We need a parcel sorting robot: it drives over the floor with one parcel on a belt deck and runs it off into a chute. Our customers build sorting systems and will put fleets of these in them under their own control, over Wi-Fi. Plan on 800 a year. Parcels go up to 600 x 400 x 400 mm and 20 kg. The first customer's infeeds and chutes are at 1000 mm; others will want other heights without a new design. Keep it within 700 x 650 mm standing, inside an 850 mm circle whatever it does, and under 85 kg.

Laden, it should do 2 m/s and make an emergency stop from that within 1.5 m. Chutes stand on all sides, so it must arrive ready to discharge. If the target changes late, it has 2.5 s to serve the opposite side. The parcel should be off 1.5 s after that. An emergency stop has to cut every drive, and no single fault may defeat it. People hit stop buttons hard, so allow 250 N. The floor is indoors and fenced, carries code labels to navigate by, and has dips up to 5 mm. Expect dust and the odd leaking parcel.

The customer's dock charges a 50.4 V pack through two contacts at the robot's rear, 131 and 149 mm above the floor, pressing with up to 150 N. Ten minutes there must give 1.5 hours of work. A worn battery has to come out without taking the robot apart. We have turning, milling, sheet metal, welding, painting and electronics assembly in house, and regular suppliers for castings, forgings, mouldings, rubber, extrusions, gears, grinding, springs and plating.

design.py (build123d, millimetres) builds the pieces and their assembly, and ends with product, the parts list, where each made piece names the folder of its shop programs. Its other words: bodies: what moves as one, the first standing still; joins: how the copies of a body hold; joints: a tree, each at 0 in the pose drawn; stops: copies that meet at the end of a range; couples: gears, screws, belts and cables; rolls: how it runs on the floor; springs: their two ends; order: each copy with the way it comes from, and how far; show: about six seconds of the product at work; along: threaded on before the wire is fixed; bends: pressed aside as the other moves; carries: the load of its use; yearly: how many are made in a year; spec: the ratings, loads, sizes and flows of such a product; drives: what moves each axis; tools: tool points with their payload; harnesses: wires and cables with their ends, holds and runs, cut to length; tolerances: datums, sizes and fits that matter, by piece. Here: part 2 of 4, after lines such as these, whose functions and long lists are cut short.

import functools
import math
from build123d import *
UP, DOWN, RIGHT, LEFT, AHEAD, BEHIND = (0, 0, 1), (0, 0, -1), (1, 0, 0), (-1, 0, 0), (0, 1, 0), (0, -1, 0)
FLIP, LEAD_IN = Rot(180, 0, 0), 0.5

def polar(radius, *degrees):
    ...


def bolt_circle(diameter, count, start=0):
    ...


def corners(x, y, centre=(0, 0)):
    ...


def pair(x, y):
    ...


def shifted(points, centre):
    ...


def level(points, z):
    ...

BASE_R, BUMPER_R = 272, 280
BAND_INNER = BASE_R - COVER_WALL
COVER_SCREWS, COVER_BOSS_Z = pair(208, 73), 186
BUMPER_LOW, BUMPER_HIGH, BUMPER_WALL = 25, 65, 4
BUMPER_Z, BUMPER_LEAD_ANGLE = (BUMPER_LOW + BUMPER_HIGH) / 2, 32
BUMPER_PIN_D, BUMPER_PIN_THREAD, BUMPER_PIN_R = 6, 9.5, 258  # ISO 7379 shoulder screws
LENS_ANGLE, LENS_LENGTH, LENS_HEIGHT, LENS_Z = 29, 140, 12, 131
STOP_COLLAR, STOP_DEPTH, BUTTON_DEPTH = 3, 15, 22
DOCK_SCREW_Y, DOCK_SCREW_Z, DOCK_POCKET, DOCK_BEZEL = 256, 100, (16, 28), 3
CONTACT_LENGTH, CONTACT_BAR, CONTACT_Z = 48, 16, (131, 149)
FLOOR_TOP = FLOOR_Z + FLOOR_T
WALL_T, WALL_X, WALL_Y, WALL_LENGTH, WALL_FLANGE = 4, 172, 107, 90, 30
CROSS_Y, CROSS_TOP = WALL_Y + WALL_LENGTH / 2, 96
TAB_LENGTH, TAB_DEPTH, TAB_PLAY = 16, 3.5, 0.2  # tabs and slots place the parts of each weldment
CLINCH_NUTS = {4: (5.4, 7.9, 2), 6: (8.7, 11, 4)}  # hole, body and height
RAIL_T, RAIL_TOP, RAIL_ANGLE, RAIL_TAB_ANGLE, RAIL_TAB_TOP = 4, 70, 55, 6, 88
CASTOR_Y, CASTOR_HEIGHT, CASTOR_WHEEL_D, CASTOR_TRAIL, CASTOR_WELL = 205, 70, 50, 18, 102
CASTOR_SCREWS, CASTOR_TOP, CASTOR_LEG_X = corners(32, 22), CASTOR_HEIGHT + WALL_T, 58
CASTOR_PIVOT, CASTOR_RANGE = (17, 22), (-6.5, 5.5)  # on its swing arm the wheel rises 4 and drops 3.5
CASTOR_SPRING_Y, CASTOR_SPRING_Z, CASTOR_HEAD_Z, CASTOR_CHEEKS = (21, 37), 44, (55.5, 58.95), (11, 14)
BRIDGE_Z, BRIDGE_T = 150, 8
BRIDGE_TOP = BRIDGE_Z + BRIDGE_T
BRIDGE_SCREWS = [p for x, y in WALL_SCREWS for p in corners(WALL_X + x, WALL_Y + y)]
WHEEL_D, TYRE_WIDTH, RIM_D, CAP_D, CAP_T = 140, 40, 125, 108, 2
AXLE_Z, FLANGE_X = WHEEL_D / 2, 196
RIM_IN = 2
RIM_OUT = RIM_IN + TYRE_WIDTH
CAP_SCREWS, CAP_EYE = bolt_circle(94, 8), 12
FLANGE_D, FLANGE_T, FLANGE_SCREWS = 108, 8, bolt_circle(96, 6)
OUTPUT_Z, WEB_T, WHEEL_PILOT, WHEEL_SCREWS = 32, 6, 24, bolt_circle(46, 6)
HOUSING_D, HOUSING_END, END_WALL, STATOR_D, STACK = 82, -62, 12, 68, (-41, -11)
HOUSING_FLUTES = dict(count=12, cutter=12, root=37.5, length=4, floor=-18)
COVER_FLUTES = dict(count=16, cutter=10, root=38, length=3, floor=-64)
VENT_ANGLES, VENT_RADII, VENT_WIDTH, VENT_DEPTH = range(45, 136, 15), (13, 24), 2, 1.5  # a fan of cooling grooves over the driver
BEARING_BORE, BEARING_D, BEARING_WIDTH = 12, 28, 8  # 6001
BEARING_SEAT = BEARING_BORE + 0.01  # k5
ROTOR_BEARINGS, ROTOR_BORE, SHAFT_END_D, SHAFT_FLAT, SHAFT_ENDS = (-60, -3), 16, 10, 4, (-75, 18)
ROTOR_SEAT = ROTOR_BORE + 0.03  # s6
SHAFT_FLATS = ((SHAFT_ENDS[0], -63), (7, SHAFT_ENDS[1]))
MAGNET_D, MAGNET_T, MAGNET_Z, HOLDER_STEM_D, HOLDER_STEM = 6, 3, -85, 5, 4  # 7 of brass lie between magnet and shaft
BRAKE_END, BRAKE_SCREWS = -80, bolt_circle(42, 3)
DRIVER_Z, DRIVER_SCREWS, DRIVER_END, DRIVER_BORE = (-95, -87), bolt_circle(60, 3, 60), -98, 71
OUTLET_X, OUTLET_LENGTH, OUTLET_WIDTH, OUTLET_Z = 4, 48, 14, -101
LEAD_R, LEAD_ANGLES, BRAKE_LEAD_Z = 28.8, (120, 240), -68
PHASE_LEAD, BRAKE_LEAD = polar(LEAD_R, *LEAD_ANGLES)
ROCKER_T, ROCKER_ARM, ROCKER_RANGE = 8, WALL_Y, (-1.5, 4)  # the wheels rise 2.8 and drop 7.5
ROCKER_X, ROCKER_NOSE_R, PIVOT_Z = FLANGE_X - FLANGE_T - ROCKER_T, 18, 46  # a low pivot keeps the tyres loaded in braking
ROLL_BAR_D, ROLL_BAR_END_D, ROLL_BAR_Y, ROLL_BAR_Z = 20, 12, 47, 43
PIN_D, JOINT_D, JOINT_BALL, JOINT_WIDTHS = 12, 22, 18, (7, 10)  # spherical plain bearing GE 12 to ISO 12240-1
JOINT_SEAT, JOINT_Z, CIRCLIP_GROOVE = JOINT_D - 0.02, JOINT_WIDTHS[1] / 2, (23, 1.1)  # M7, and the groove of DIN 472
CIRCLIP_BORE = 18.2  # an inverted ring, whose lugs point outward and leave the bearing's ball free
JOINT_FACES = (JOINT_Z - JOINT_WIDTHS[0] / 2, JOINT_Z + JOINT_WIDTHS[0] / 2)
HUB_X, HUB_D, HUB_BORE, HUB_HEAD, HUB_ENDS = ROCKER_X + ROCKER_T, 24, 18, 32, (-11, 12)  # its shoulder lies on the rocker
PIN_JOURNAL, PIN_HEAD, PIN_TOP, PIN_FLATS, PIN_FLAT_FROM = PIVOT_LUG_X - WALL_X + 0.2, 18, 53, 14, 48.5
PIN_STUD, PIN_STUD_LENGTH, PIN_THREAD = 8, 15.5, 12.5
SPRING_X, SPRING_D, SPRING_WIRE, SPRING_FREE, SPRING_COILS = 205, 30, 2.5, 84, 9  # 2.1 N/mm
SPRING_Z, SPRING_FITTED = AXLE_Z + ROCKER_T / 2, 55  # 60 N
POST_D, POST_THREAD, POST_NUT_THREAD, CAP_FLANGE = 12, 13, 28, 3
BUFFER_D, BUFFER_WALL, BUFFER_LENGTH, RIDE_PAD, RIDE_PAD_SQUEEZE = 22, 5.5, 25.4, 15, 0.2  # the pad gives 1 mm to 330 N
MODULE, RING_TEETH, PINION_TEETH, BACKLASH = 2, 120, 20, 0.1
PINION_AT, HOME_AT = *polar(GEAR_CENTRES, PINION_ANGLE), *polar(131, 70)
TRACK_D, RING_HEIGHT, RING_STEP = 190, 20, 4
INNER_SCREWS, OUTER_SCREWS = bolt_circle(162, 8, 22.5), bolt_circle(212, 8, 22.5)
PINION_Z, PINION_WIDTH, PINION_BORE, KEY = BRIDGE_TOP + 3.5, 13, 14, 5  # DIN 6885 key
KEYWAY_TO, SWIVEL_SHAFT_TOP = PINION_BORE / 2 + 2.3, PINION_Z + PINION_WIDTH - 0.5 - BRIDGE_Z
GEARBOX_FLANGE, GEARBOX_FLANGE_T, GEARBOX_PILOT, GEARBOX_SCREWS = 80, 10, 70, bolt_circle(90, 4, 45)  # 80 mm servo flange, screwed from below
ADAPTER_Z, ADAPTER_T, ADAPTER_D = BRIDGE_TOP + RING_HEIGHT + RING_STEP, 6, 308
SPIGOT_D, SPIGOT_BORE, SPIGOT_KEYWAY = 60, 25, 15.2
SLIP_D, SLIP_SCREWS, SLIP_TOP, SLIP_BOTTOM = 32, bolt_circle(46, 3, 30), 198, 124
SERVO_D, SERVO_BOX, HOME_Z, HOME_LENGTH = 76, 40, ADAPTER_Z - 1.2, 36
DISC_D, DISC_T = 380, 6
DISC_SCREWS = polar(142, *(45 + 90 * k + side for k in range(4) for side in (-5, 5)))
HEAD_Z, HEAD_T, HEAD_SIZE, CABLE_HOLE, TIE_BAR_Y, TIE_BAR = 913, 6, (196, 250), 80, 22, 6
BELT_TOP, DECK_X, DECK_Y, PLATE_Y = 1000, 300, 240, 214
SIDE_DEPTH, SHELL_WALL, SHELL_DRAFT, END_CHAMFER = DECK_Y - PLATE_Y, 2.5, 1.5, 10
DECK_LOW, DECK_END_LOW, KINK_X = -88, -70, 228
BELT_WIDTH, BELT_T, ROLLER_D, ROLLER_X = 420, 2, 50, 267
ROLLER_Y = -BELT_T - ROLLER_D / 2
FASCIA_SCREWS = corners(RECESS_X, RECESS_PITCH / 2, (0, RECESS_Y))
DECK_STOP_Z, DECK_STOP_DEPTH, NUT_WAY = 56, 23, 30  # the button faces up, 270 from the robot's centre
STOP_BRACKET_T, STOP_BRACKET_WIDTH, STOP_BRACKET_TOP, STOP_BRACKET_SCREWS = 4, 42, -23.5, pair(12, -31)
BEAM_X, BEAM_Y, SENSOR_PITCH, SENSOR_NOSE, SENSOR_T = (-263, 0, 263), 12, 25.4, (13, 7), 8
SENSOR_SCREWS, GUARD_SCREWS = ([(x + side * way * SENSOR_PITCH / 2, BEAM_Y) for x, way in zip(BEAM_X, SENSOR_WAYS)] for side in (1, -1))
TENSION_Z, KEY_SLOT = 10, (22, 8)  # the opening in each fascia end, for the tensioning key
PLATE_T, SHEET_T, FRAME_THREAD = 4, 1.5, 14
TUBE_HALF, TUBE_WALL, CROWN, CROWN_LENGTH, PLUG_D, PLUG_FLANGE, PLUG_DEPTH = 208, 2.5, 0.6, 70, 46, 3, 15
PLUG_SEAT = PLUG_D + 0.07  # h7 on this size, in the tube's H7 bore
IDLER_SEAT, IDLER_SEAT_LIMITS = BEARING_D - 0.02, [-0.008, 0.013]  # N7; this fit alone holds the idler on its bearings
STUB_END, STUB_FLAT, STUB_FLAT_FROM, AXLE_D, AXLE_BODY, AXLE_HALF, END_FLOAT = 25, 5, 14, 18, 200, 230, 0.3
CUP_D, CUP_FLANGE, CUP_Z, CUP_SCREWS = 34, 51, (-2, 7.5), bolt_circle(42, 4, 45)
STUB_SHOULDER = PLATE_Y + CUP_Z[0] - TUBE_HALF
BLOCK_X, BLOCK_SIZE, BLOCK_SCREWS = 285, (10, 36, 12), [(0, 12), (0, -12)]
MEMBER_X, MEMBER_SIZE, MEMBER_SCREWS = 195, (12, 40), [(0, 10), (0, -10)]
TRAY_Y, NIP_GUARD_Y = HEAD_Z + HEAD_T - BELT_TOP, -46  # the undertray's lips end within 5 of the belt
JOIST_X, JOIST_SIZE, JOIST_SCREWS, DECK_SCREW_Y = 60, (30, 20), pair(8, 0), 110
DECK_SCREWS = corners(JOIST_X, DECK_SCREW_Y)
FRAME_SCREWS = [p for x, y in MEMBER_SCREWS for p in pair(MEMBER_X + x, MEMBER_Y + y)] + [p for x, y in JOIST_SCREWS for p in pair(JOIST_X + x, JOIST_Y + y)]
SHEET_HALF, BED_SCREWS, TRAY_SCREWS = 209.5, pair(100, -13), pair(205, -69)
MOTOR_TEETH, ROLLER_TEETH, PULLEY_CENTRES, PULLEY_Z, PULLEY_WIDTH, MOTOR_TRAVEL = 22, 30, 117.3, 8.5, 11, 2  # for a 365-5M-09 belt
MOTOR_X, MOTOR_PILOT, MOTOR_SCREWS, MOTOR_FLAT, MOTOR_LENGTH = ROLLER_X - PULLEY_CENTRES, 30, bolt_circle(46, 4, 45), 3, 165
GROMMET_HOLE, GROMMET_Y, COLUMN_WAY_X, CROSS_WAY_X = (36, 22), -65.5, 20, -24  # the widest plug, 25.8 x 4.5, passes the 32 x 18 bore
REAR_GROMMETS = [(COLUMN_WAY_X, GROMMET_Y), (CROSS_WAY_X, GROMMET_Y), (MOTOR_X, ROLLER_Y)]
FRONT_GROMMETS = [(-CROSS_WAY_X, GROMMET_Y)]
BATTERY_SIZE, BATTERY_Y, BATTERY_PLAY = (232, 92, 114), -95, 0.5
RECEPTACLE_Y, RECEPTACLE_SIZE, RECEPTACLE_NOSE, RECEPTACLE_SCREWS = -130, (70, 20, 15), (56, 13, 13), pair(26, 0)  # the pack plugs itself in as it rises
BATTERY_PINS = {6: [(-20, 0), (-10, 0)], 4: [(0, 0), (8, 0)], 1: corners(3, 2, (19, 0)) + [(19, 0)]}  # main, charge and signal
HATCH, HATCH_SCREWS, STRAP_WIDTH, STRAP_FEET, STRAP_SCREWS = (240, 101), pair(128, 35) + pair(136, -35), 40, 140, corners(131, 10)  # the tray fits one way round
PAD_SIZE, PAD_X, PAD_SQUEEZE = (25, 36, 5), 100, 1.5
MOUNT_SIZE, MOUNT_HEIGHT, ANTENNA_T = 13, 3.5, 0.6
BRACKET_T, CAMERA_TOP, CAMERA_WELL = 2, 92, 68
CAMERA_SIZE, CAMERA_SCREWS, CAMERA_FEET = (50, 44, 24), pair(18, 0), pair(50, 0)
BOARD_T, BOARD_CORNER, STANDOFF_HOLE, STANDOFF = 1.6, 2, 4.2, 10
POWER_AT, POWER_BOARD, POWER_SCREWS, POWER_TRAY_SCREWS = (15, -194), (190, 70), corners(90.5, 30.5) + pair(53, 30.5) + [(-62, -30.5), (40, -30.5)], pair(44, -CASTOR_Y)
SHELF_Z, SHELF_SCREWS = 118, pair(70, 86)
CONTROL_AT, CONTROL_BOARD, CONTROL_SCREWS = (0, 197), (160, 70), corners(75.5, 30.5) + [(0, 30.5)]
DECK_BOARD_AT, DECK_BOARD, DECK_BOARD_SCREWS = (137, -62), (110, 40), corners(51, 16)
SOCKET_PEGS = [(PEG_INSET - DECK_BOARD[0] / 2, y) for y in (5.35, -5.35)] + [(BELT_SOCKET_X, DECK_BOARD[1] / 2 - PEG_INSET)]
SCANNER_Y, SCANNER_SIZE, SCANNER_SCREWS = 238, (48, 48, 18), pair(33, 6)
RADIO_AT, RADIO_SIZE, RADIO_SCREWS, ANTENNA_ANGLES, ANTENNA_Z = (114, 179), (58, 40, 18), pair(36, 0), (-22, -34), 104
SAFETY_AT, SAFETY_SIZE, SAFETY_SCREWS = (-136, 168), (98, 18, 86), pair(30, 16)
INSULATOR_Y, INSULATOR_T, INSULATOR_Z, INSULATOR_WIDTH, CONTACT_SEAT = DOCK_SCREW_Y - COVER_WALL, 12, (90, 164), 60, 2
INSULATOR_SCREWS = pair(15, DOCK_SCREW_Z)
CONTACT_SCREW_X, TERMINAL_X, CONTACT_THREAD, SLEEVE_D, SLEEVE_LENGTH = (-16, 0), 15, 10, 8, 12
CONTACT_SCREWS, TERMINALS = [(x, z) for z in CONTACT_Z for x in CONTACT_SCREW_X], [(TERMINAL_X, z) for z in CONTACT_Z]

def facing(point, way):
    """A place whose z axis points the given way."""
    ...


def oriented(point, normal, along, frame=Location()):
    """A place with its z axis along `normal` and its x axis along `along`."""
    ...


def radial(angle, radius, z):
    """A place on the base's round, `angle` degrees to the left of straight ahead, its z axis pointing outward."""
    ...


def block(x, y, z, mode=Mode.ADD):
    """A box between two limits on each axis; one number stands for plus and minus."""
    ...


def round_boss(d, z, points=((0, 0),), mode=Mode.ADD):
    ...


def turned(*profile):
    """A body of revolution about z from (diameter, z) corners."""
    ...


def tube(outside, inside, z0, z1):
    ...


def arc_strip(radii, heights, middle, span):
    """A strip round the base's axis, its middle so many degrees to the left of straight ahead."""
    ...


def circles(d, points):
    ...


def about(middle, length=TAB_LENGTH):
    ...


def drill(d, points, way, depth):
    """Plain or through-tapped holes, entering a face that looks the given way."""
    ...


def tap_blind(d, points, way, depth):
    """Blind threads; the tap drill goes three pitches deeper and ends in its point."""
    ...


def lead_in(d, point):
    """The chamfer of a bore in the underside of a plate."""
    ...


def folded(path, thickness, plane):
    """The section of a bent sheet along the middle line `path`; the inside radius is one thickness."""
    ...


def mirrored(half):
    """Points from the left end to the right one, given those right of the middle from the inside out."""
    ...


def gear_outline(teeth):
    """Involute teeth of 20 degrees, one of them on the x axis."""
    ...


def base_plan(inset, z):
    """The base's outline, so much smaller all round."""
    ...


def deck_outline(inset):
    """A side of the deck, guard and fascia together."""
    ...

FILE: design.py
def make_contact_stand():
    with BuildPart() as part:
        with BuildSketch() as plate:
            Rectangle(INSULATOR_WIDTH, DOCK_SCREW_Z + 10 - CASTOR_TOP, align=(Align.CENTER, Align.MIN))
            fillet(plate.vertices().group_by(Axis.Y)[-1], 5)
            circles(4.5, shifted(INSULATOR_SCREWS, (0, -CASTOR_TOP)))
        extrude(amount=WALL_T)
        block(about(0), (-TAB_DEPTH, 0), (0, WALL_T))
    return part.part


def make_bridge_plate():
    with BuildPart() as part:
        with BuildSketch() as plate:
            add(base_plan(7, 0))
            Rectangle(2 * BASE_R, 2 * CROSS_Y, mode=Mode.INTERSECT)
            fillet([v for v in plate.vertices() if abs(v.Y) > CROSS_Y - 0.1], 10)
            with Locations(*pair(165, 0)):  # hand holes over the wheel units
                RectangleRounded(80, 90, 15, mode=Mode.SUBTRACT)
            circles(SLIP_D + 0.4, [(0, 0)])
            circles(GEARBOX_PILOT, [PINION_AT])
            circles(8, [HOME_AT])
            circles(6.6, BRIDGE_SCREWS + pair(SPRING_X, -ROCKER_ARM))
            circles(4.5, shifted(RECEPTACLE_SCREWS, (0, RECEPTACLE_Y)))
            circles(6, INNER_SCREWS + shifted(GEARBOX_SCREWS, PINION_AT))
            circles(4, SLIP_SCREWS + corners(*COVER_SCREWS[0]))
        extrude(amount=BRIDGE_T)
        lead_in(GEARBOX_PILOT, PINION_AT)
    return part.part


# Suspension


def make_rocker():
    pivot, tail = (ROCKER_ARM, PIVOT_Z - AXLE_Z), -ROCKER_ARM - 22
    with BuildPart() as part:
        with BuildSketch() as plate:
            shoulders, nose = polar(FLANGE_D / 2, 58, 110, 215, 310), shifted(polar(ROCKER_NOSE_R, 58, 270), pivot)
            Polygon(nose[0], *shoulders[:2], (tail, 13), (tail, -13), *shoulders[2:], nose[1], align=None)
            fillet(plate.vertices().group_by(Axis.X)[0], 5)
            Circle(FLANGE_D / 2)
            with Locations(pivot):
                Circle(ROCKER_NOSE_R)
            circles(HOUSING_D + 0.4, [(0, 0)])
            circles(HUB_D + 0.2, [pivot])
            circles(ROLL_BAR_END_D + 0.2, [(ROLL_BAR_Y, ROLL_BAR_Z - AXLE_Z)])
            circles(5.5, FLANGE_SCREWS)
        extrude(amount=ROCKER_T)
    return part.part


def make_anti_roll_bar():
    """Welded between the two rockers, it makes them swing as one, so the column cannot lean sideways on the springs. Its shoulders set their distance."""
    end = ROCKER_X + ROCKER_T - 1
    half = [(ROLL_BAR_D, ROCKER_X), (ROLL_BAR_END_D, ROCKER_X), (ROLL_BAR_END_D, end - LEAD_IN), (ROLL_BAR_END_D - 2 * LEAD_IN, end), (0, end)]
    return turned(*[(d, -z) for d, z in half[::-1]], *half)


def rocker_hub_blank(stock):
    """As turned, with so much left in the bearing's seat; z = 0 is the rocker's outer face."""
    (tail, mouth), (floor, clip), (groove, width), seat = HUB_ENDS, JOINT_FACES, CIRCLIP_GROOVE, JOINT_SEAT - stock
    return turned((HUB_BORE, tail), (HUB_D - 1, tail), (HUB_D, tail + 0.5), (HUB_D, 0), (HUB_HEAD, 0), (HUB_HEAD, mouth - 0.5), (HUB_HEAD - 1, mouth), (JOINT_SEAT + 1, mouth),
                  (seat, mouth - LEAD_IN - stock / 2), (seat, clip + width), (groove, clip + width), (groove, clip), (seat, clip), (seat, floor), (HUB_BORE, floor))


def make_rocker_hub():
    return rocker_hub_blank(0)


def make_spring_seat():
    inner = SPRING_X - FLANGE_X + FLANGE_T
    with BuildPart() as part:
        with BuildSketch() as plate:
            Rectangle(2 * inner, 34)
            fillet(plate.vertices().group_by(Axis.X)[-1], 8)
            SlotOverall(POST_D + 5, POST_D + 4, rotation=90, mode=Mode.SUBTRACT)
        extrude(amount=ROCKER_T)
    return part.part


def pivot_pin_blank():
    d, head, end = PIN_D - 0.03, PIN_HEAD - 0.04, -PIN_STUD_LENGTH
    return turned((0, end), (PIN_STUD - 2, end), (PIN_STUD, end + 1), (PIN_STUD, 0), (d - 0.6, 0), (d, 0.8), (d, PIN_JOURNAL), (head - 1, PIN_JOURNAL), (head, PIN_JOURNAL + LEAD_IN),
                  (head, PIN_TOP - 0.5), (head - 1, PIN_TOP), (0, PIN_TOP))


def make_pivot_pin():
    """A nut draws its shoulder, at z = 0, against the side wall. The head slides in the lug, and has flats for a spanner."""
    with BuildPart() as part:
        add(pivot_pin_blank())
        for side in (1, -1):
            block((side * PIN_FLATS / 2, side * PIN_HEAD), PIN_HEAD, (PIN_FLAT_FROM, PIN_TOP), Mode.SUBTRACT)
    return part.part


def make_spring_post():
    top = BRIDGE_Z - FLOOR_TOP
    with BuildPart() as part:
        add(turned((0, 0), (POST_D - 1, 0), (POST_D, 1), (POST_D, top - 1), (POST_D - 2, top), (0, top)))
        tap_blind(6, [(0, 0, 0)], DOWN, POST_THREAD)
        tap_blind(6, [(0, 0, top)], UP, POST_THREAD)
    return part.part


def make_spring_cap():
    """The spring lies under its flange, at z = 0, and the ride pad under its nose."""
    nose, bore = RIDE_PAD - RIDE_PAD_SQUEEZE - SPRING_FITTED, POST_D + 0.5
    return turned((bore, nose), (BUFFER_D - 1, nose), (BUFFER_D, nose + LEAD_IN), (BUFFER_D, 0), (SPRING_D + 1, 0), (SPRING_D + 1, CAP_FLANGE - 0.5), (SPRING_D, CAP_FLANGE), (bore, CAP_FLANGE))


def make_rubber_buffer():
    return tube(BUFFER_D, BUFFER_D - 2 * BUFFER_WALL, 0, BUFFER_LENGTH)


def make_ride_pad():
    return tube(BUFFER_D, BUFFER_D - 2 * BUFFER_WALL, 0, RIDE_PAD)


def make_spring():
    return tube(SPRING_D, SPRING_D - 2 * SPRING_WIRE, 0, SPRING_FITTED)


# Wheel unit


def flute_places(flutes):
    """The middle of each flute's cutter path, turned so that y runs along it."""
    return [Rot(0, 0, 360 * (k + 0.5) / flutes["count"]) * Pos(flutes["root"] + flutes["cutter"] / 2, 0) for k in range(flutes["count"])]


def flute_sketch(flutes):
    with BuildSketch(Plane.XY.offset(flutes["floor"])) as sketch:
        with Locations(*flute_places(flutes)):
            SlotCenterToCenter(flutes["length"], flutes["cutter"], rotation=90)
    return sketch.sketch


def motor_housing_blank():
    spigot, seat, wall = DRIVER_BORE - 0.1, ROTOR_BEARINGS[0], HOUSING_END + END_WALL
    return turned((23, HOUSING_END), (spigot - 1, HOUSING_END), (spigot, HOUSING_END + 0.5), (spigot, HOUSING_END + 3), (HOUSING_D - 1, HOUSING_END + 3), (HOUSING_D, HOUSING_END + 3.5),
                  (HOUSING_D, -FLANGE_T), (FLANGE_D - 1, -FLANGE_T), (FLANGE_D, 0.5 - FLANGE_T), (FLANGE_D, -0.5), (FLANGE_D - 1, 0),
                  (STATOR_D + 1, 0), (STATOR_D, -0.5), (STATOR_D, STACK[0]), (STATOR_D - 2, STACK[0]), (STATOR_D - 2, wall),
                  (BEARING_D + 1, wall), (BEARING_D, wall - 0.5), (BEARING_D, seat), (23, seat))


def make_motor_housing():
    with BuildPart() as part:
        add(motor_housing_blank())
        extrude(flute_sketch(HOUSING_FLUTES), amount=HOUSING_END, mode=Mode.SUBTRACT)
        drill(5.5, level(FLANGE_SCREWS, 0), UP, FLANGE_T)
        drill(3, level(BRAKE_SCREWS + DRIVER_SCREWS, HOUSING_END), DOWN, END_WALL)
        drill(7, level([PHASE_LEAD], HOUSING_END), DOWN, END_WALL)
    return part.part


def driver_cover_blank():
    rim = HOUSING_END + 2.7
    return turned((0, DRIVER_END), (HOUSING_D - 4, DRIVER_END), (HOUSING_D, DRIVER_END + 2), (HOUSING_D, rim - 0.5), (HOUSING_D - 1, rim),
                  (DRIVER_BORE + 1, rim), (DRIVER_BORE, rim - 0.5), (DRIVER_BORE, DRIVER_Z[0]), (0, DRIVER_Z[0]))


def make_driver_cover():
    with BuildPart() as part:
        add(driver_cover_blank())
        extrude(flute_sketch(COVER_FLUTES), amount=DRIVER_END, mode=Mode.SUBTRACT)
        with BuildSketch(Plane.XY.offset(DRIVER_END)):
            with Locations((OUTLET_X, 0)):
                SlotOverall(OUTLET_LENGTH, OUTLET_WIDTH)
        extrude(amount=3, mode=Mode.SUBTRACT)
        with BuildSketch(Plane.XY.offset(DRIVER_END)):
            with Locations(*[Rot(0, 0, angle) * Pos(sum(VENT_RADII) / 2, 0) for angle in VENT_ANGLES]):
                SlotCenterToCenter(VENT_RADII[1] - VENT_RADII[0], VENT_WIDTH)
        extrude(amount=VENT_DEPTH, mode=Mode.SUBTRACT)
        drill(3.4, level(DRIVER_SCREWS, DRIVER_END), DOWN, 3)
    return part.part


def rotor_shaft_blank(stock):
    """As turned, with so much left on the three seats for grinding."""
    (tail, nose), (rear, front), seat, journal = SHAFT_ENDS, ROTOR_BEARINGS, ROTOR_SEAT + stock, BEARING_SEAT + stock
    floor = tail + HOLDER_STEM + 0.5
    return turned((0, floor), (HOLDER_STEM_D, floor), (HOLDER_STEM_D, tail), (SHAFT_END_D - 1, tail), (SHAFT_END_D, tail + 0.5), (SHAFT_END_D, rear - 1),
                  (BEARING_SEAT - 1, rear - 1), (journal, rear - 0.5), (journal, rear + BEARING_WIDTH), (16, rear + BEARING_WIDTH), (16, STACK[0] - 5),
                  (20, STACK[0] - 5), (20, STACK[0]), (seat, STACK[0]), (seat, front - 1), (ROTOR_SEAT - 1, front), (journal, front),
                  (journal, front + BEARING_WIDTH), (BEARING_SEAT - 1, front + BEARING_WIDTH + 0.5), (SHAFT_END_D, front + BEARING_WIDTH + 0.5),
                  (SHAFT_END_D, nose - 0.5), (SHAFT_END_D - 1, nose), (0, nose))


def make_rotor_shaft():
    """One flat drives the reducer's sun, the other the brake's hub; the magnet's holder sits in the tail."""
    with BuildPart() as part:
        add(rotor_shaft_blank(0))
        for span in SHAFT_FLATS:
            block((SHAFT_FLAT, SHAFT_END_D), SHAFT_END_D, span, Mode.SUBTRACT)
    return part.part


def make_magnet_holder():
    """Of brass, so that the encoder magnet's field reaches the chip and does not close through the steel shaft."""
    tail, stem, pocket, floor = SHAFT_ENDS[0], HOLDER_STEM_D - 0.03, MAGNET_D + 0.1, MAGNET_Z + MAGNET_T
    return turned((0, floor), (pocket, floor), (pocket, MAGNET_Z), (SHAFT_END_D - 2, MAGNET_Z), (SHAFT_END_D - 1, MAGNET_Z + LEAD_IN), (SHAFT_END_D - 1, tail),
                  (stem, tail), (stem, tail + HOLDER_STEM - LEAD_IN), (stem - 2 * LEAD_IN, tail + HOLDER_STEM), (0, tail + HOLDER_STEM))


def wheel_rim_blank():
    web = OUTPUT_Z + WEB_T
    return turned((114, RIM_IN + 1), (116, RIM_IN), (RIM_D, RIM_IN), (RIM_D, RIM_OUT), (79, RIM_OUT), (78, RIM_OUT - 0.5), (78, web),
                  (WHEEL_PILOT, web), (WHEEL_PILOT, OUTPUT_Z + 0.5), (WHEEL_PILOT + 1, OUTPUT_Z), (114, OUTPUT_Z))


def make_wheel_rim():
    with BuildPart() as part:
        add(wheel_rim_blank())
        drill(6.6, level(WHEEL_SCREWS, OUTPUT_Z), DOWN, WEB_T)
        drill(4, level(CAP_SCREWS, RIM_OUT), UP, RIM_OUT - OUTPUT_Z)
    return part.part


# Swivel


def pinion_bore(stock):
    bevel = LEAD_IN + stock / 2
    return [(PINION_BORE + 1, 0), (PINION_BORE - stock, bevel), (PINION_BORE - stock, PINION_WIDTH - bevel), (PINION_BORE + 1, PINION_WIDTH)]


def pinion_blank(stock):
    """As turned, with so much left in the bore for grinding."""
    tips = MODULE * (PINION_TEETH + 2)
    return turned((tips, 0), *pinion_bore(stock), (tips, PINION_WIDTH))


def make_pinion():
    with BuildPart() as part:
        extrude(gear_outline(PINION_TEETH), amount=PINION_WIDTH)
        add(turned((0, 0), *pinion_bore(0), (0, PINION_WIDTH)), mode=Mode.SUBTRACT)
        block((0, KEYWAY_TO), KEY / 2, (0, PINION_WIDTH), Mode.SUBTRACT)
    return part.part


def make_adapter_plate():
    with BuildPart() as part:
        with BuildSketch():
            Circle(ADAPTER_D / 2)
            circles(SPIGOT_D, [(0, 0)])
            circles(14, [HOME_AT])  # the home switch finds this hole
            circles(40, bolt_circle(136, 4))
            circles(6, DISC_SCREWS)
        extrude(amount=ADAPTER_T)
        lead_in(SPIGOT_D, (0, 0))
        with Locations(*level(OUTER_SCREWS, ADAPTER_T)):
            CounterSinkHole(6.6 / 2, 13.6 / 2, counter_sink_angle=90)
    return part.part


def spigot_blank():
    tight, free, top = SPIGOT_D + 0.08, SPIGOT_D - 0.3, ADAPTER_T + DISC_T - 0.5  # the disc's bore shrinks when the tube is welded on
    return turned((SPIGOT_BORE, -3), (SPIGOT_BORE + 2, -4), (SPIGOT_D + 5, -4), (SPIGOT_D + 6, -3.5), (SPIGOT_D + 6, 0), (tight, 0), (tight, ADAPTER_T - 1), (free, ADAPTER_T - 0.5),
                  (free, top - 1), (free - 2, top), (SPIGOT_BORE + 1, top), (SPIGOT_BORE, top - 0.5))


def make_spigot():
    """Pressed into the adapter plate, it centres the disc, and its keyway turns the slip ring."""
    with BuildPart() as part:
        add(spigot_blank())
        block((0, SPIGOT_KEYWAY), KEY / 2, 20, Mode.SUBTRACT)
    return part.part


# Carriers of the electrics


def make_battery_tray():
    """It shuts the hatch from below, and its lips reach up through it."""
    lip = BATTERY_SIZE[1] / 2 + BATTERY_PLAY + BRACKET_T / 2
    with BuildPart() as part:
        with BuildSketch():
            RectangleRounded(2 * STRAP_FEET + 8, BATTERY_SIZE[1] - 6, 4)
        extrude(amount=BRACKET_T)
        extrude(folded(mirrored([(lip, BRACKET_T / 2), (lip, 22)]), BRACKET_T, Plane.YZ), amount=HATCH[0] / 2 - 3, both=True)
        drill(5.5, level(HATCH_SCREWS, BRACKET_T), UP, BRACKET_T)
        drill(5, level(STRAP_SCREWS, BRACKET_T), UP, BRACKET_T)
    return part.part


def make_battery_strap():
    leg, top = BATTERY_SIZE[0] / 2 + BATTERY_PLAY + BRACKET_T / 2, BATTERY_SIZE[2] + PAD_SIZE[2] - PAD_SQUEEZE + BRACKET_T / 2
    with BuildPart() as part:
        extrude(folded(mirrored([(leg, top), (leg, BRACKET_T / 2), (STRAP_FEET, BRACKET_T / 2)]), BRACKET_T, Plane.XZ), amount=STRAP_WIDTH / 2, both=True)
        drill(CLINCH_NUTS[4][0], level(STRAP_SCREWS, BRACKET_T), UP, BRACKET_T)
    return part.part


def make_battery_pad():
    with BuildPart() as part:
        with BuildSketch():
            RectangleRounded(*PAD_SIZE[:2], 3)
        extrude(amount=PAD_SIZE[2])
    return part.part


def make_camera_bracket():
    top = CAMERA_TOP - FLOOR_TOP + BRACKET_T
    with BuildPart() as part:
        extrude(folded(mirrored([(39, top - BRACKET_T / 2), (39, BRACKET_T / 2), (57, BRACKET_T / 2)]), BRACKET_T, Plane.XZ), amount=20, both=True)
        drill(4.5, level(CAMERA_SCREWS, top), UP, BRACKET_T)
        drill(5.2, level(CAMERA_FEET, BRACKET_T), UP, BRACKET_T)
    return part.part


def make_power_tray():
    """It lies on the rear castor bridge, where fuses and plugs are reached from above once the rear cover is off."""
    with BuildPart() as part:
        with BuildSketch():
            with Locations(POWER_AT):
                RectangleRounded(POWER_BOARD[0] + 4, POWER_BOARD[1] + 4, 4)
            circles(STANDOFF_HOLE, shifted(POWER_SCREWS, POWER_AT))
            circles(4.8, POWER_TRAY_SCREWS)
            circles(CLINCH_NUTS[6][1] + 2, shifted(CASTOR_SCREWS, (0, -CASTOR_Y)))
        extrude(amount=BRACKET_T)
    return part.part


def make_controller_shelf():
    reach = CONTROL_AT[1] - CROSS_Y
    with BuildPart() as part:
        extrude(folded([(BRACKET_T / 2, -41), (BRACKET_T / 2, BRACKET_T / 2), (reach + CONTROL_BOARD[1] / 2 + 2, BRACKET_T / 2)], BRACKET_T, Plane.YZ), amount=CONTROL_BOARD[0] / 2 + 3, both=True)
        drill(STANDOFF_HOLE, level(shifted(CONTROL_SCREWS, (0, reach)), BRACKET_T), UP, BRACKET_T)
        drill(4.5, [(x, BRACKET_T, z - SHELF_Z) for x, z in SHELF_SCREWS], AHEAD, BRACKET_T)
    return part.part


def make_contact_block():
    """Insulator with a groove for each charging contact; y is the height above the floor, and z = 0 its outer face."""
    with BuildPart() as part:
        with BuildSketch():
            with Locations((0, sum(INSULATOR_Z) / 2)):
                RectangleRounded(INSULATOR_WIDTH, INSULATOR_Z[1] - INSULATOR_Z[0], 3)
            circles(4, INSULATOR_SCREWS + [(0, DOCK_SCREW_Z)])
            circles(4.5, CONTACT_SCREWS)
            circles(SLEEVE_D + 0.5, TERMINALS)
        extrude(amount=-INSULATOR_T)
        for z in CONTACT_Z:
            block(INSULATOR_WIDTH, (z - CONTACT_BAR / 2 - 0.1, z + CONTACT_BAR / 2 + 0.1), (-CONTACT_SEAT, 0), Mode.SUBTRACT)
    return part.part


def make_charging_contact():
    with BuildPart() as part:
        with BuildSketch(Plane.YZ):
            RectangleRounded(CONTACT_BAR, CONTACT_BAR, 1)
        extrude(amount=CONTACT_LENGTH / 2, both=True)
        tap_blind(4, [(x, 0, -CONTACT_BAR / 2) for x in (*CONTACT_SCREW_X, TERMINAL_X)], DOWN, CONTACT_THREAD)
    return part.part


def bare_board(size, screws):
    with BuildPart() as part:
        with BuildSketch():
            RectangleRounded(*size, BOARD_CORNER)
            circles(3.2, screws)
        extrude(amount=BOARD_T)
    return part.part


def make_power_board():
    return bare_board(POWER_BOARD, POWER_SCREWS)


def make_controller_board():
    return bare_board(CONTROL_BOARD, CONTROL_SCREWS)


def make_deck_board():
    with BuildPart() as part:
        add(bare_board(DECK_BOARD, DECK_BOARD_SCREWS))
        drill(3, level(SOCKET_PEGS, BOARD_T), UP, BOARD_T)
    return part.part


# Deck frame and rollers


def side_plate(drive, grommets):
    """Its upper edge is the guard's inner face. The drive roller lies toward `drive` x, the idler's slot at the other end."""
    with BuildPart() as part:
        with BuildSketch():
            add(deck_outline(SHELL_WALL + 0.6))
            with Locations(*[(x, BEAM_Y) for x in BEAM_X]):
                SlotOverall(SENSOR_NOSE[0] + 0.4, SENSOR_NOSE[1] + 0.4, mode=Mode.SUBTRACT)
            circles(3.8, SENSOR_SCREWS + GUARD_SCREWS)
            with Locations(*grommets):
                SlotOverall(*GROMMET_HOLE, mode=Mode.SUBTRACT)
            with Locations((-drive * (ROLLER_X - 2), ROLLER_Y)):
                SlotCenterToCenter(12, BEARING_BORE + 0.2, mode=Mode.SUBTRACT)
            circles(CUP_D + 0.2, [(drive * ROLLER_X, ROLLER_Y)])
            circles(3, shifted(CUP_SCREWS, (drive * ROLLER_X, ROLLER_Y)))
            circles(4, shifted(BLOCK_SCREWS, (-drive * BLOCK_X, ROLLER_Y)) + FASCIA_SCREWS)
            circles(4.8, BED_SCREWS + TRAY_SCREWS)
            circles(5.5, FRAME_SCREWS)
        extrude(amount=PLATE_T)
    return part.part

def make_front_plate():
    with BuildPart() as part:
        add(side_plate(-1, FRONT_GROMMETS))
        with BuildSketch():  # the motor slides to tension the toothed belt
            with Locations((-MOTOR_X, ROLLER_Y)):
                SlotCenterToCenter(MOTOR_TRAVEL, MOTOR_PILOT + 0.4)
                with Locations(*MOTOR_SCREWS):
                    SlotCenterToCenter(MOTOR_TRAVEL, 4.5)
        extrude(amount=PLATE_T, mode=Mode.SUBTRACT)
        drill(5, level(STOP_BRACKET_SCREWS, PLATE_T), UP, PLATE_T)
    return part.part


def make_rear_plate():
    with BuildPart() as part:
        add(side_plate(1, REAR_GROMMETS))
        drill(STANDOFF_HOLE, level(shifted(DECK_BOARD_SCREWS, DECK_BOARD_AT), PLATE_T), UP, PLATE_T)
    return part.part


def deck_bar(size, screws):
    with BuildPart() as part:
        Box(size[0], 2 * PLATE_Y, size[1])
        for way in (AHEAD, BEHIND):
            tap_blind(5, [(x, way[1] * PLATE_Y, z) for x, z in screws], way, FRAME_THREAD)
    return part.part


def make_cross_member():
    return deck_bar(MEMBER_SIZE, MEMBER_SCREWS)


def make_deck_joist():
    with BuildPart() as part:
        add(deck_bar(JOIST_SIZE, JOIST_SCREWS))
        drill(8, [(0, side * DECK_SCREW_Y, JOIST_SIZE[1] / 2) for side in (1, -1)], UP, JOIST_SIZE[1])
    return part.part


def side_tabs(x, z, reach):
    """A tab on each long edge of a deck sheet, bent to lie against the side plates."""
    with BuildPart() as part:
        for side in (1, -1):
            edge = side * (PLATE_Y - SHEET_T / 2)
            extrude(folded([(side * (SHEET_HALF - 1), z), (edge, z), (edge, reach)], SHEET_T, Plane.YZ.offset(x[0])), amount=x[1] - x[0], dir=RIGHT)
    return part.part


def make_slider_bed():
    with BuildPart() as part:
        with BuildSketch(Plane.XY.offset(-BELT_T)):
            RectangleRounded(2 * ROLLER_X - 36, 2 * SHEET_HALF, 5)
        extrude(amount=-SHEET_T)
        add(side_tabs((-120, 120), -BELT_T - SHEET_T / 2, -21))
        for way in (AHEAD, BEHIND):
            drill(CLINCH_NUTS[4][0], [(x, way[1] * PLATE_Y, z) for x, z in BED_SCREWS], way, SHEET_T)
    return part.part


def make_undertray():
    middle = TRAY_Y + SHEET_T / 2
    with BuildPart() as part:
        extrude(folded(mirrored([(KINK_X, middle), (DECK_X - 7, DECK_END_LOW + 4), (DECK_X - 7, NIP_GUARD_Y)]), SHEET_T, Plane.XZ), amount=SHEET_HALF, both=True)
        for x, _ in TRAY_SCREWS:
            add(side_tabs((x - 12, x + 12), middle, TRAY_Y + 20))
        for way in (AHEAD, BEHIND):
            drill(CLINCH_NUTS[4][0], [(x, way[1] * PLATE_Y, z) for x, z in TRAY_SCREWS], way, SHEET_T)
        drill(CABLE_HOLE + 4, [(0, 0, TRAY_Y)], DOWN, SHEET_T)
        drill(9, level(DECK_SCREWS, TRAY_Y), DOWN, SHEET_T)
    return part.part


def make_roller_tube():
    """Its tapered ends keep the belt in the middle."""
    floor = TUBE_HALF - PLUG_DEPTH - 1
    end = [(ROLLER_D, TUBE_HALF - CROWN_LENGTH), (ROLLER_D - CROWN, TUBE_HALF), (PLUG_D + 2 * LEAD_IN, TUBE_HALF), (PLUG_D, TUBE_HALF - LEAD_IN),
           (PLUG_D, floor), (ROLLER_D - 2 * TUBE_WALL, floor - 1)]
    return turned(*end, *[(d, -z) for d, z in end[::-1]])


def plug_outside():
    """The outside of a roller's end, which is pressed into the tube up to its flange; z = 0 is the tube's end."""
    return [(PLUG_SEAT - 2, -PLUG_DEPTH), (PLUG_SEAT, 2 - PLUG_DEPTH), (PLUG_SEAT, 0), (ROLLER_D - 1, 0), (ROLLER_D - 1, PLUG_FLANGE - 0.5), (ROLLER_D - 2, PLUG_FLANGE)]


def roller_stub_blank(stock):
    journal = BEARING_SEAT + stock
    return turned((0, -PLUG_DEPTH), *plug_outside(), (16, PLUG_FLANGE), (16, STUB_SHOULDER), (journal, STUB_SHOULDER), (journal, STUB_END - 0.5), (BEARING_SEAT - 1, STUB_END), (0, STUB_END))


def make_roller_stub():
    with BuildPart() as part:
        add(roller_stub_blank(0))
        block((STUB_FLAT, BEARING_BORE), BEARING_BORE, (STUB_FLAT_FROM, STUB_END), Mode.SUBTRACT)
    return part.part


def make_idler_cup():
    floor = PLUG_FLANGE - BEARING_WIDTH
    return turned((23, -PLUG_DEPTH), *plug_outside(), (BEARING_D + 1, PLUG_FLANGE), (IDLER_SEAT, PLUG_FLANGE - 0.5), (IDLER_SEAT, floor), (23, floor))


def idler_axle_blank():
    shoulder, d = TUBE_HALF + PLUG_FLANGE - BEARING_WIDTH - END_FLOAT / 2, BEARING_BORE - 0.02
    half = [(AXLE_D, AXLE_BODY), (15, AXLE_BODY + 1.5), (15, shoulder), (d, shoulder), (d, AXLE_HALF - 0.5), (d - 1, AXLE_HALF), (0, AXLE_HALF)]
    return turned(*[(d, -z) for d, z in half[::-1]], *half)


def make_idler_axle():
    with BuildPart() as part:
        add(idler_axle_blank())
        drill(5, [(BEARING_BORE / 2, 0, side * (PLATE_Y + TENSION_Z)) for side in (1, -1)], RIGHT, BEARING_BORE)
    return part.part


def bearing_housing_blank():
    (mouth, top), floor = CUP_Z, CUP_Z[0] + BEARING_WIDTH + END_FLOAT
    return turned((BEARING_D, mouth + 0.5), (BEARING_D + 1, mouth), (CUP_D - 1, mouth), (CUP_D, mouth + 0.5), (CUP_D, PLATE_T), (CUP_FLANGE, PLATE_T),
                  (CUP_FLANGE, top - 0.3), (CUP_FLANGE - 0.6, top), (23, top), (23, floor), (BEARING_D, floor))


def make_bearing_housing():
    with BuildPart() as part:
        add(bearing_housing_blank())
        with Locations(*level(CUP_SCREWS, CUP_Z[1])):
            CounterSinkHole(3.4 / 2, 6.9 / 2, counter_sink_angle=90)
    return part.part


def make_tension_block():
    with BuildPart() as part:
        Box(*BLOCK_SIZE)
        drill(4.5, level(BLOCK_SCREWS, BLOCK_SIZE[2] / 2), UP, BLOCK_SIZE[2])
        drill(5.5, [(BLOCK_SIZE[0] / 2, 0, 0)], RIGHT, BLOCK_SIZE[0])
    return part.part


# Standard parts

HEADS = {"ISO4762": {3: (5.5, 3), 4: (7, 4), 5: (8.5, 5), 6: (10, 6), 8: (13, 8)},
         "ISO7380": {3: (5.7, 1.65), 4: (7.6, 2.2), 5: (9.5, 2.75), 6: (10.5, 3.3), 8: (14, 4.4)}}
LOCK_NUTS = {8: (13, 6.8, 9.2), 12: (18, 10.8, 14.4)}  # across flats, hexagon and whole height


@functools.cache
def make_screw(name):
    kind, size = name.split()
    d, length = (float(v) for v in size.lstrip("M").split("x"))
    if kind == "ISO4762":
        across, top = HEADS[kind][d]
        head = [(d, 0), (across, 0), (across, 0.9 * top), (0.9 * across, top)]
    elif kind == "ISO7380":
        across, top = HEADS[kind][d]
        head = [(d, 0), (across, 0), (across, 0.2 * top), (0.8 * across, 0.65 * top), (0.5 * across, top)]
    elif kind == "ISO10642":
        head = [(d, -0.62 * d), (2.24 * d, 0)]
    else:
        head = [(d, 0)]
    top = head[-1][1]
    with BuildPart() as part:
        add(turned((0, -length), (0.77 * d, -length), (d, 0.12 * d - length), *head, (0, top)))
        with BuildSketch(Plane.XY.offset(top)):
            RegularPolygon((0.4 if kind == "ISO4762" else 0.3) * d, 6, major_radius=False)
        extrude(amount=-0.35 * d, mode=Mode.SUBTRACT)
    return part.part


def hexagon(across, height, bore=0):
    with BuildPart() as part:
        with BuildSketch():
            RegularPolygon(across / 2, 6, major_radius=False)
            if bore:
                Circle(bore / 2, mode=Mode.SUBTRACT)
        extrude(amount=height)
    return part.part


def make_pillar(d, across, height):
    """Hexagon spacer with a stud below and a tapped hole on top."""
    with BuildPart() as part:
        add(hexagon(across, height))
        round_boss(d, (-2 * d, 0))
        drill(d, [(0, 0, height)], UP, 10)
    return part.part


def make_joint_outer():
    with BuildPart() as part:
        Cylinder(JOINT_D / 2, JOINT_WIDTHS[0])
        Sphere(JOINT_BALL / 2 + 0.02, mode=Mode.SUBTRACT)
    return part.part


def make_joint_inner():
    with BuildPart() as part:
        Sphere(JOINT_BALL / 2)
        add(tube(JOINT_D, PIN_D, *about(0, JOINT_WIDTHS[1])), mode=Mode.INTERSECT)
    return part.part


def make_clinch_nut(d):
    shank, body, height = CLINCH_NUTS[d]
    return turned((d, -0.9), (shank, -0.9), (shank, 0), (body, 0), (body, height), (d, height))


def make_lock_nut(d):
    across, height, top = LOCK_NUTS[d]
    with BuildPart() as part:
        add([hexagon(across, height, d), turned((d, height), (0.94 * across, height), (0.8 * across, top), (d, top))])
    return part.part


def make_circlip():
    with BuildPart() as part:
        add(tube(CIRCLIP_GROOVE[0], CIRCLIP_BORE, 0, 1))
        block((0, JOINT_D), 2.5, 2, Mode.SUBTRACT)
    return part.part


def make_shoulder_screw():
    length = BUMPER_HIGH - BUMPER_LOW
    with BuildPart() as part:
        add(turned((0, -BUMPER_PIN_THREAD), (4, -BUMPER_PIN_THREAD), (5, 0.5 - BUMPER_PIN_THREAD), (5, 0), (BUMPER_PIN_D, 0), (BUMPER_PIN_D, length), (10, length), (10, length + 4.5), (0, length + 4.5)))
        with Locations((0, 0, length + 2)):
            add(hexagon(3, 2.5), mode=Mode.SUBTRACT)
    return part.part


def make_grommet():
    with BuildPart() as part:
        for grow, z, mode in ((4, (-1.5, 0), Mode.ADD), (0, (0, PLATE_T), Mode.ADD), (4, (PLATE_T, PLATE_T + 1.5), Mode.ADD), (-4, (-1.5, PLATE_T + 1.5), Mode.SUBTRACT)):
            with BuildSketch(Plane.XY.offset(z[0])):
                SlotOverall(*(size + grow for size in GROMMET_HOLE))
            extrude(amount=z[1] - z[0], mode=mode)
    return part.part


def make_tie_mount():
    """The cable lies along x, and the tie passes under the bridge."""
    with BuildPart() as part:
        block(MOUNT_SIZE / 2, MOUNT_SIZE / 2, (0, 1))
        block(3.5, 2.5, (1, MOUNT_HEIGHT))
        block(2, 2.5, (1, 2.4), Mode.SUBTRACT)
    return part.part


# Bought units

# Width, height and depth of the socket for each standard plug
SOCKET_SIZES = {"XT60": (16, 8.6, 8), "XT30": (10.6, 5.6, 6), "MR30": (12, 6, 6), "pluggable 3.81 13": (51, 7.6, 7),
                **{f"JST PH {pins}": (2 * pins + 2.2, 4.9, 4.5) for pins in (2, 4)}, **{f"JST GH {pins}": (1.25 * pins + 1.7, 4.6, 3) for pins in (2, 4, 5, 6, 12)}}
SOCKETS = {
    "Wheel driver": {"supply": ("XT60", oriented((OUTLET_X - 12, 0, OUTLET_Z), DOWN, RIGHT)), "bus": ("JST GH 12", oriented((OUTLET_X + 11, 0, OUTLET_Z), DOWN, RIGHT)),
                     **{use: (plug, Rot(0, 0, angle) * oriented((LEAD_R, 0, DRIVER_Z[1]), UP, AHEAD)) for use, plug, angle in zip(("motor", "brake"), ("MR30", "JST PH 2"), LEAD_ANGLES)}},
    "Swivel gearmotor": {"supply": ("XT30", facing((SERVO_BOX, -14, -64), RIGHT)), "bus": ("JST GH 12", facing((SERVO_BOX, 14, -64), RIGHT))},
    "Floor camera": {"main": ("JST GH 4", facing((16, CAMERA_SIZE[1] / 2, -12), AHEAD))},
    "Laser scanner": {"main": ("JST GH 5", facing((-SCANNER_SIZE[0] / 2, -12, 10), LEFT))},
    "Radio": {"main": ("JST GH 4", oriented((-15, 8, RADIO_SIZE[2]), UP, AHEAD))},
    "Safety relay": {"main": ("pluggable 3.81 13", facing((-8, 0, SAFETY_SIZE[2]), UP))},
    "Contact strip": {"main": ("JST PH 4", radial(BUMPER_LEAD_ANGLE, BAND_INNER - RAIL_T - 2, BUMPER_Z) * FLIP)},
    "Base LED strip": {"main": ("JST GH 2", radial(LENS_ANGLE, BAND_INNER - 6.4, 0) * FLIP)},
    "Base stop button": {"main": ("JST PH 4", facing((0, 0, -STOP_DEPTH), DOWN))},
    "Deck stop button": {"main": ("JST PH 4", facing((0, 11, 3.5 - DECK_STOP_DEPTH), AHEAD))},
    "Deck LED strip": {"main": ("JST GH 2", facing((-100, 5, -3.3), AHEAD))},
    "Release switch": {"main": ("JST GH 6", facing((0, 0, -BUTTON_DEPTH), DOWN))},
    "Reset button": {"main": ("JST GH 2", facing((0, 0, -BUTTON_DEPTH), DOWN))},
    "Power button": {"main": ("JST GH 5", facing((0, 0, -BUTTON_DEPTH), DOWN))},
}


def sockets(unit, shroud=0):
    """Sinks a unit's sockets into it, each in a shroud of this height if it stands out."""
    for plug, place in SOCKETS[unit].values():
        (width, height, depth), below = SOCKET_SIZES[plug], (Align.CENTER, Align.CENTER, Align.MAX)
        with Locations(place):
            if shroud:
                Box(width + 2, height + 2, shroud, align=below)
            Box(width, height, depth, align=below, mode=Mode.SUBTRACT)
            if plug.startswith("XT"):
                round_boss(0.4 * height, (-depth, -0.5), pair(0.23 * width, 0))


def make_stator():
    low, high = STACK
    with BuildPart() as part:
        add(turned((41, low), (45, low), (45, low - 5), (64, low - 5), (64, low), (STATOR_D - 0.04, low), (STATOR_D - 0.04, high), (64, high), (64, high + 5), (45, high + 5), (45, high), (41, high)))
        with BuildSketch(Plane.XY.offset(low)):
            with PolarLocations(21, 24):
                Rectangle(2, 1.6)
        extrude(amount=high - low, mode=Mode.SUBTRACT)
    return part.part


def make_rotor():
    with BuildPart() as part:
        with BuildSketch(Plane.XY.offset(STACK[0])):
            Circle(20)
            circles(ROTOR_BORE, [(0, 0)])
            with PolarLocations(19.5, 20):  # gaps between the 20 magnets
                Rectangle(4, 1, mode=Mode.SUBTRACT)
        extrude(amount=STACK[1] - STACK[0])
    return part.part


def flatted_hub(d, z):
    with BuildPart() as part:
        add(tube(d, SHAFT_END_D + 0.04, *z))
        block((SHAFT_FLAT + 0.02, 6), 4, z)
    return part.part


def make_reducer_case():
    seat = ROTOR_BEARINGS[1] + BEARING_WIDTH + 0.2
    with BuildPart() as part:
        add(turned((BEARING_D, -4), (STATOR_D - 0.04, -4), (STATOR_D - 0.04, 0), (FLANGE_D, 0), (FLANGE_D, 10), (88, 10), (88, 22), (84, 22), (84, 28),
                   (64.1, 28), (64.1, 20), (19, 20), (19, seat), (BEARING_D, seat)))
        drill(5, level(FLANGE_SCREWS, 0), DOWN, 10)
    return part.part


def make_reducer_output():
    with BuildPart() as part:
        add(turned((0, 20.05), (64, 20.05), (64, OUTPUT_Z), (WHEEL_PILOT - 0.04, OUTPUT_Z), (WHEEL_PILOT - 0.04, OUTPUT_Z + 4), (0, OUTPUT_Z + 4)))
        drill(6, level(WHEEL_SCREWS, OUTPUT_Z), UP, 12)
    return part.part


def make_brake():
    with BuildPart() as part:
        add(turned((23, HOUSING_END), (50, HOUSING_END), (50, BRAKE_END), (12, BRAKE_END), (12, -74), (20.2, -74), (20.2, -64), (23, -64)))
        round_boss(9, (BRAKE_LEAD_Z, HOUSING_END), [BRAKE_LEAD])
        drill(3.4, level(BRAKE_SCREWS, BRAKE_END), DOWN, HOUSING_END - BRAKE_END)
    return part.part


def make_wheel_driver():
    with BuildPart() as part:
        round_boss(DRIVER_BORE - 2, DRIVER_Z)
        block(2.5, 2.5, (DRIVER_Z[1], DRIVER_Z[1] + 1))  # encoder chip
        with BuildSketch(Plane.XY.offset(DRIVER_Z[0])):
            with Locations((OUTLET_X, 0)):
                SlotOverall(OUTLET_LENGTH - 1, OUTLET_WIDTH - 1)
        extrude(amount=OUTLET_Z - DRIVER_Z[0])
        drill(3.4, level(DRIVER_SCREWS, DRIVER_Z[1]), UP, 8)
        sockets("Wheel driver")
    return part.part


def make_castor_plate():
    with BuildPart() as part:
        with BuildSketch(Plane.XY.offset(CASTOR_HEIGHT)):
            RectangleRounded(78, 58, 7)
            circles(6.6, CASTOR_SCREWS)
        extrude(amount=-3)
        add(tube(50, 36.1, 59, CASTOR_HEIGHT - 3))
    return part.part


def make_castor_fork():
    """Two cheeks carry the swing arm's pin. The spring lies on the wall between them, and a lug under the head stops the arm's drop."""
    (low, high), (y, z), wall = CASTOR_HEAD_Z, CASTOR_PIVOT, CASTOR_SPRING_Y[1]
    with BuildPart() as part:
        add(turned((0, low), (48, low), (48, high), (36, high), (36, 66), (0, 66)))
        with BuildSketch(Plane.YZ) as cheek:
            Polygon((y - 7, high), (y - 7, z - 7), (y + 4, z - 7), (wall + 4, z + 10), (wall + 4, high), align=None)
            fillet(cheek.vertices().group_by(Axis.Y)[0], 6)
        extrude(amount=CASTOR_CHEEKS[1], both=True)
        block(CASTOR_CHEEKS[0], (0, wall), (0, low), Mode.SUBTRACT)
        block(CASTOR_CHEEKS[0], (y - 7, y - 5.1), (low - 4, low))
        with Locations(facing((0, y, z), RIGHT)):
            Cylinder(4, 2 * CASTOR_CHEEKS[1])
    return part.part


def make_castor_arm():
    """A bell crank: the blade between the two wheels carries their axle, and the horn presses on the spring."""
    axle, (y, z) = (-CASTOR_TRAIL, CASTOR_WHEEL_D / 2), CASTOR_PIVOT
    with BuildPart() as part:
        with BuildSketch(Plane.YZ):
            Polygon((axle[0], axle[1] - 10), (y, z - 6), (y, z + 18), (axle[0], axle[1] + 10), align=None)
            with Locations(axle):
                Circle(10.5)
            circles(10.1, [axle])
        extrude(amount=3.9, both=True)
        with BuildSketch(Plane.YZ):
            with Locations(CASTOR_PIVOT):
                Circle(7)
            with Locations((CASTOR_SPRING_Y[0], z)):
                Rectangle(6, CASTOR_SPRING_Z + 10 - z, align=(Align.MAX, Align.MIN))
        extrude(amount=CASTOR_CHEEKS[0] - 0.1, both=True)
        drill(8.1, [(CASTOR_CHEEKS[0], y, z)], RIGHT, 2 * CASTOR_CHEEKS[0])
    return part.part


def make_castor_spring():
    """Its conical nose makes it progressive; z runs from the fork's wall to the horn."""
    length = CASTOR_SPRING_Y[1] - CASTOR_SPRING_Y[0] + 0.3
    return turned((0, 0), (19, 0), (19, length - 3), (10, length), (0, length))


def make_castor_wheel():
    half = [(10, 4), (CASTOR_WHEEL_D - 3, 4), (CASTOR_WHEEL_D, 5.5), (CASTOR_WHEEL_D, 19.5), (CASTOR_WHEEL_D - 3, 21), (34, 21), (32, 18), (0, 18)]
    return turned(*[(d, -z) for d, z in half[::-1]], *half)


def make_slewing_inner():
    with BuildPart() as part:
        add(tube(TRACK_D - 0.1, 140, 0, RING_HEIGHT))
        with Locations(*level(INNER_SCREWS, RING_HEIGHT)):
            CounterBoreHole(3.3, 5.5, 7)
    return part.part


def make_slewing_outer():
    """A tooth points at the pinion."""
    with BuildPart() as part:
        extrude(gear_outline(RING_TEETH), amount=PINION_WIDTH - 1)
        round_boss(230, (0, RING_HEIGHT))
        drill(TRACK_D, [(0, 0, RING_HEIGHT)], UP, RING_HEIGHT)
        drill(6, level(OUTER_SCREWS, RING_HEIGHT), UP, 14)
    return part.part


def make_swivel_gearmotor():
    """z = 0 is the gearbox's flange. A key passes beside the round servo to all four screws."""
    with BuildPart() as part:
        with BuildSketch():
            RectangleRounded(GEARBOX_FLANGE, GEARBOX_FLANGE, 6)
            circles(6.6, GEARBOX_SCREWS)
        extrude(amount=-GEARBOX_FLANGE_T)
        round_boss(62, (-52, -GEARBOX_FLANGE_T))
        round_boss(SERVO_D, (-120, -52))
        block((0, SERVO_BOX), 24, (-76, -52))  # terminal box
        round_boss(GEARBOX_PILOT - 0.04, (0, 3))
        drill(17.1, [(0, 0, 3)], UP, 23)
        sockets("Swivel gearmotor")
    return part.part


def make_swivel_shaft():
    seat, top = PINION_Z - BRIDGE_Z, SWIVEL_SHAFT_TOP
    with BuildPart() as part:
        add(turned((0, -19.95), (17, -19.95), (17, seat), (PINION_BORE - 0.02, seat), (PINION_BORE - 0.02, top), (5, top), (5, top - 13), (0, top - 13)))
        block((5, KEYWAY_TO - 0.3), KEY / 2 - 0.01, (seat + 1, top - 1))
    return part.part


def make_slip_stator():
    with BuildPart() as part:
        add(turned((0, SLIP_BOTTOM - BRIDGE_TOP), (SLIP_D, SLIP_BOTTOM - BRIDGE_TOP), (SLIP_D, 0), (56, 0), (56, 3), (24.1, 3), (24.1, -2), (27.1, -2), (27.1, -20), (0, -20)))
        drill(4.5, level(SLIP_SCREWS, 3), UP, 3)
    return part.part


def make_slip_rotor():
    with BuildPart() as part:
        round_boss(27, (-19.95, -2.05))
        round_boss(24, (-3, SLIP_TOP - BRIDGE_TOP))
        block((10, SPIGOT_KEYWAY - 0.7), KEY / 2 - 0.05, (22, 34))
    return part.part


def make_home_switch():
    return turned((0, -HOME_LENGTH), (6.5, -HOME_LENGTH), (6.5, -32), (8, -32), (8, 0), (0, 0))


def rounded_case(size, corner):
    with BuildPart() as part:
        with BuildSketch():
            RectangleRounded(size[0], size[1], corner)
        extrude(amount=size[2])
    return part.part


def make_battery():
    """Its pins stand in a well in the top, near the rear edge."""
    top, y = BATTERY_SIZE[2], RECEPTACLE_Y - BATTERY_Y
    with BuildPart() as part:
        Box(*BATTERY_SIZE, align=(Align.CENTER, Align.CENTER, Align.MIN))
        fillet(part.edges(), 3)
        block(about(0, RECEPTACLE_NOSE[0] + 1), about(y, RECEPTACLE_NOSE[1] + 1), (top - RECEPTACLE_NOSE[2], top), Mode.SUBTRACT)
        for d, pins in BATTERY_PINS.items():
            round_boss(d, (top - RECEPTACLE_NOSE[2], top - 4), shifted(pins, (0, y)))
    return part.part


def make_receptacle():
    """z = 0 is the underside of the bridge. The tapered nose finds the pack's well."""
    low = -RECEPTACLE_SIZE[2] - RECEPTACLE_NOSE[2]
    with BuildPart() as part:
        block(RECEPTACLE_SIZE[0] / 2, RECEPTACLE_SIZE[1] / 2, (-RECEPTACLE_SIZE[2], 0))
        block(RECEPTACLE_NOSE[0] / 2, RECEPTACLE_NOSE[1] / 2, (low, 0))
        chamfer(part.edges().group_by(Axis.Z)[0], 2.5)
        for d, pins in BATTERY_PINS.items():
            drill(d, level(pins, low), DOWN, RECEPTACLE_NOSE[2] - 2)
        drill(4, level(RECEPTACLE_SCREWS, 0), UP, 10)
    return part.part


def make_safety_relay():
    with BuildPart() as part:
        add(rounded_case(SAFETY_SIZE, 2))
        with Locations((0, SAFETY_SCREWS[0][1] - 4)):
            add(rounded_case((74, 20, 3), 4))
        drill(4.5, level(SAFETY_SCREWS, 3), UP, 3)
        sockets("Safety relay")
    return part.part


def make_camera():
    with BuildPart() as part:
        with Locations((0, 0, -CAMERA_SIZE[2])):
            add(rounded_case(CAMERA_SIZE, 4))
            add(turned((0, 0), (62, 0), (62, -10), (40, -10), (36, -3), (18, -3), (18, -12), (0, -12)))  # ring light and lens
        drill(4, level(CAMERA_SCREWS, 0), UP, 8)
        sockets("Floor camera")
    return part.part


def make_scanner():
    with BuildPart() as part:
        add(rounded_case(SCANNER_SIZE, 6))
        with Locations((0, SCANNER_SCREWS[0][1])):
            add(rounded_case((78, 12, 3), 4))
        with Locations((0, 0, SCANNER_SIZE[2])):
            add(turned((0, 0), (46, 0), (42, 19), (38, 21), (0, 21)))
        drill(4.5, level(SCANNER_SCREWS, 3), UP, 3)
        sockets("Laser scanner")
    return part.part


def make_radio():
    with BuildPart() as part:
        add([rounded_case(RADIO_SIZE, 3), rounded_case((84, 16, 3), 4)])
        drill(4.5, level(RADIO_SCREWS, 3), UP, 3)
        sockets("Radio")
    return part.part


def make_contact_strip():
    """Two chains of closed contacts in the bumper; a touch opens both."""
    with BuildPart() as part:
        add(arc_strip((BAND_INNER, BUMPER_R - BUMPER_WALL - 0.5), (BUMPER_Z - 9, BUMPER_Z + 9), 0, 96))
        sockets("Contact strip", RAIL_T + 3)
    return part.part


def make_base_led_strip():
    with BuildPart() as part:
        add(arc_strip((BAND_INNER - 3.2, BAND_INNER - 1.2), (-5, 5), LENS_ANGLE, 27))
        sockets("Base LED strip", 4)
    return part.part
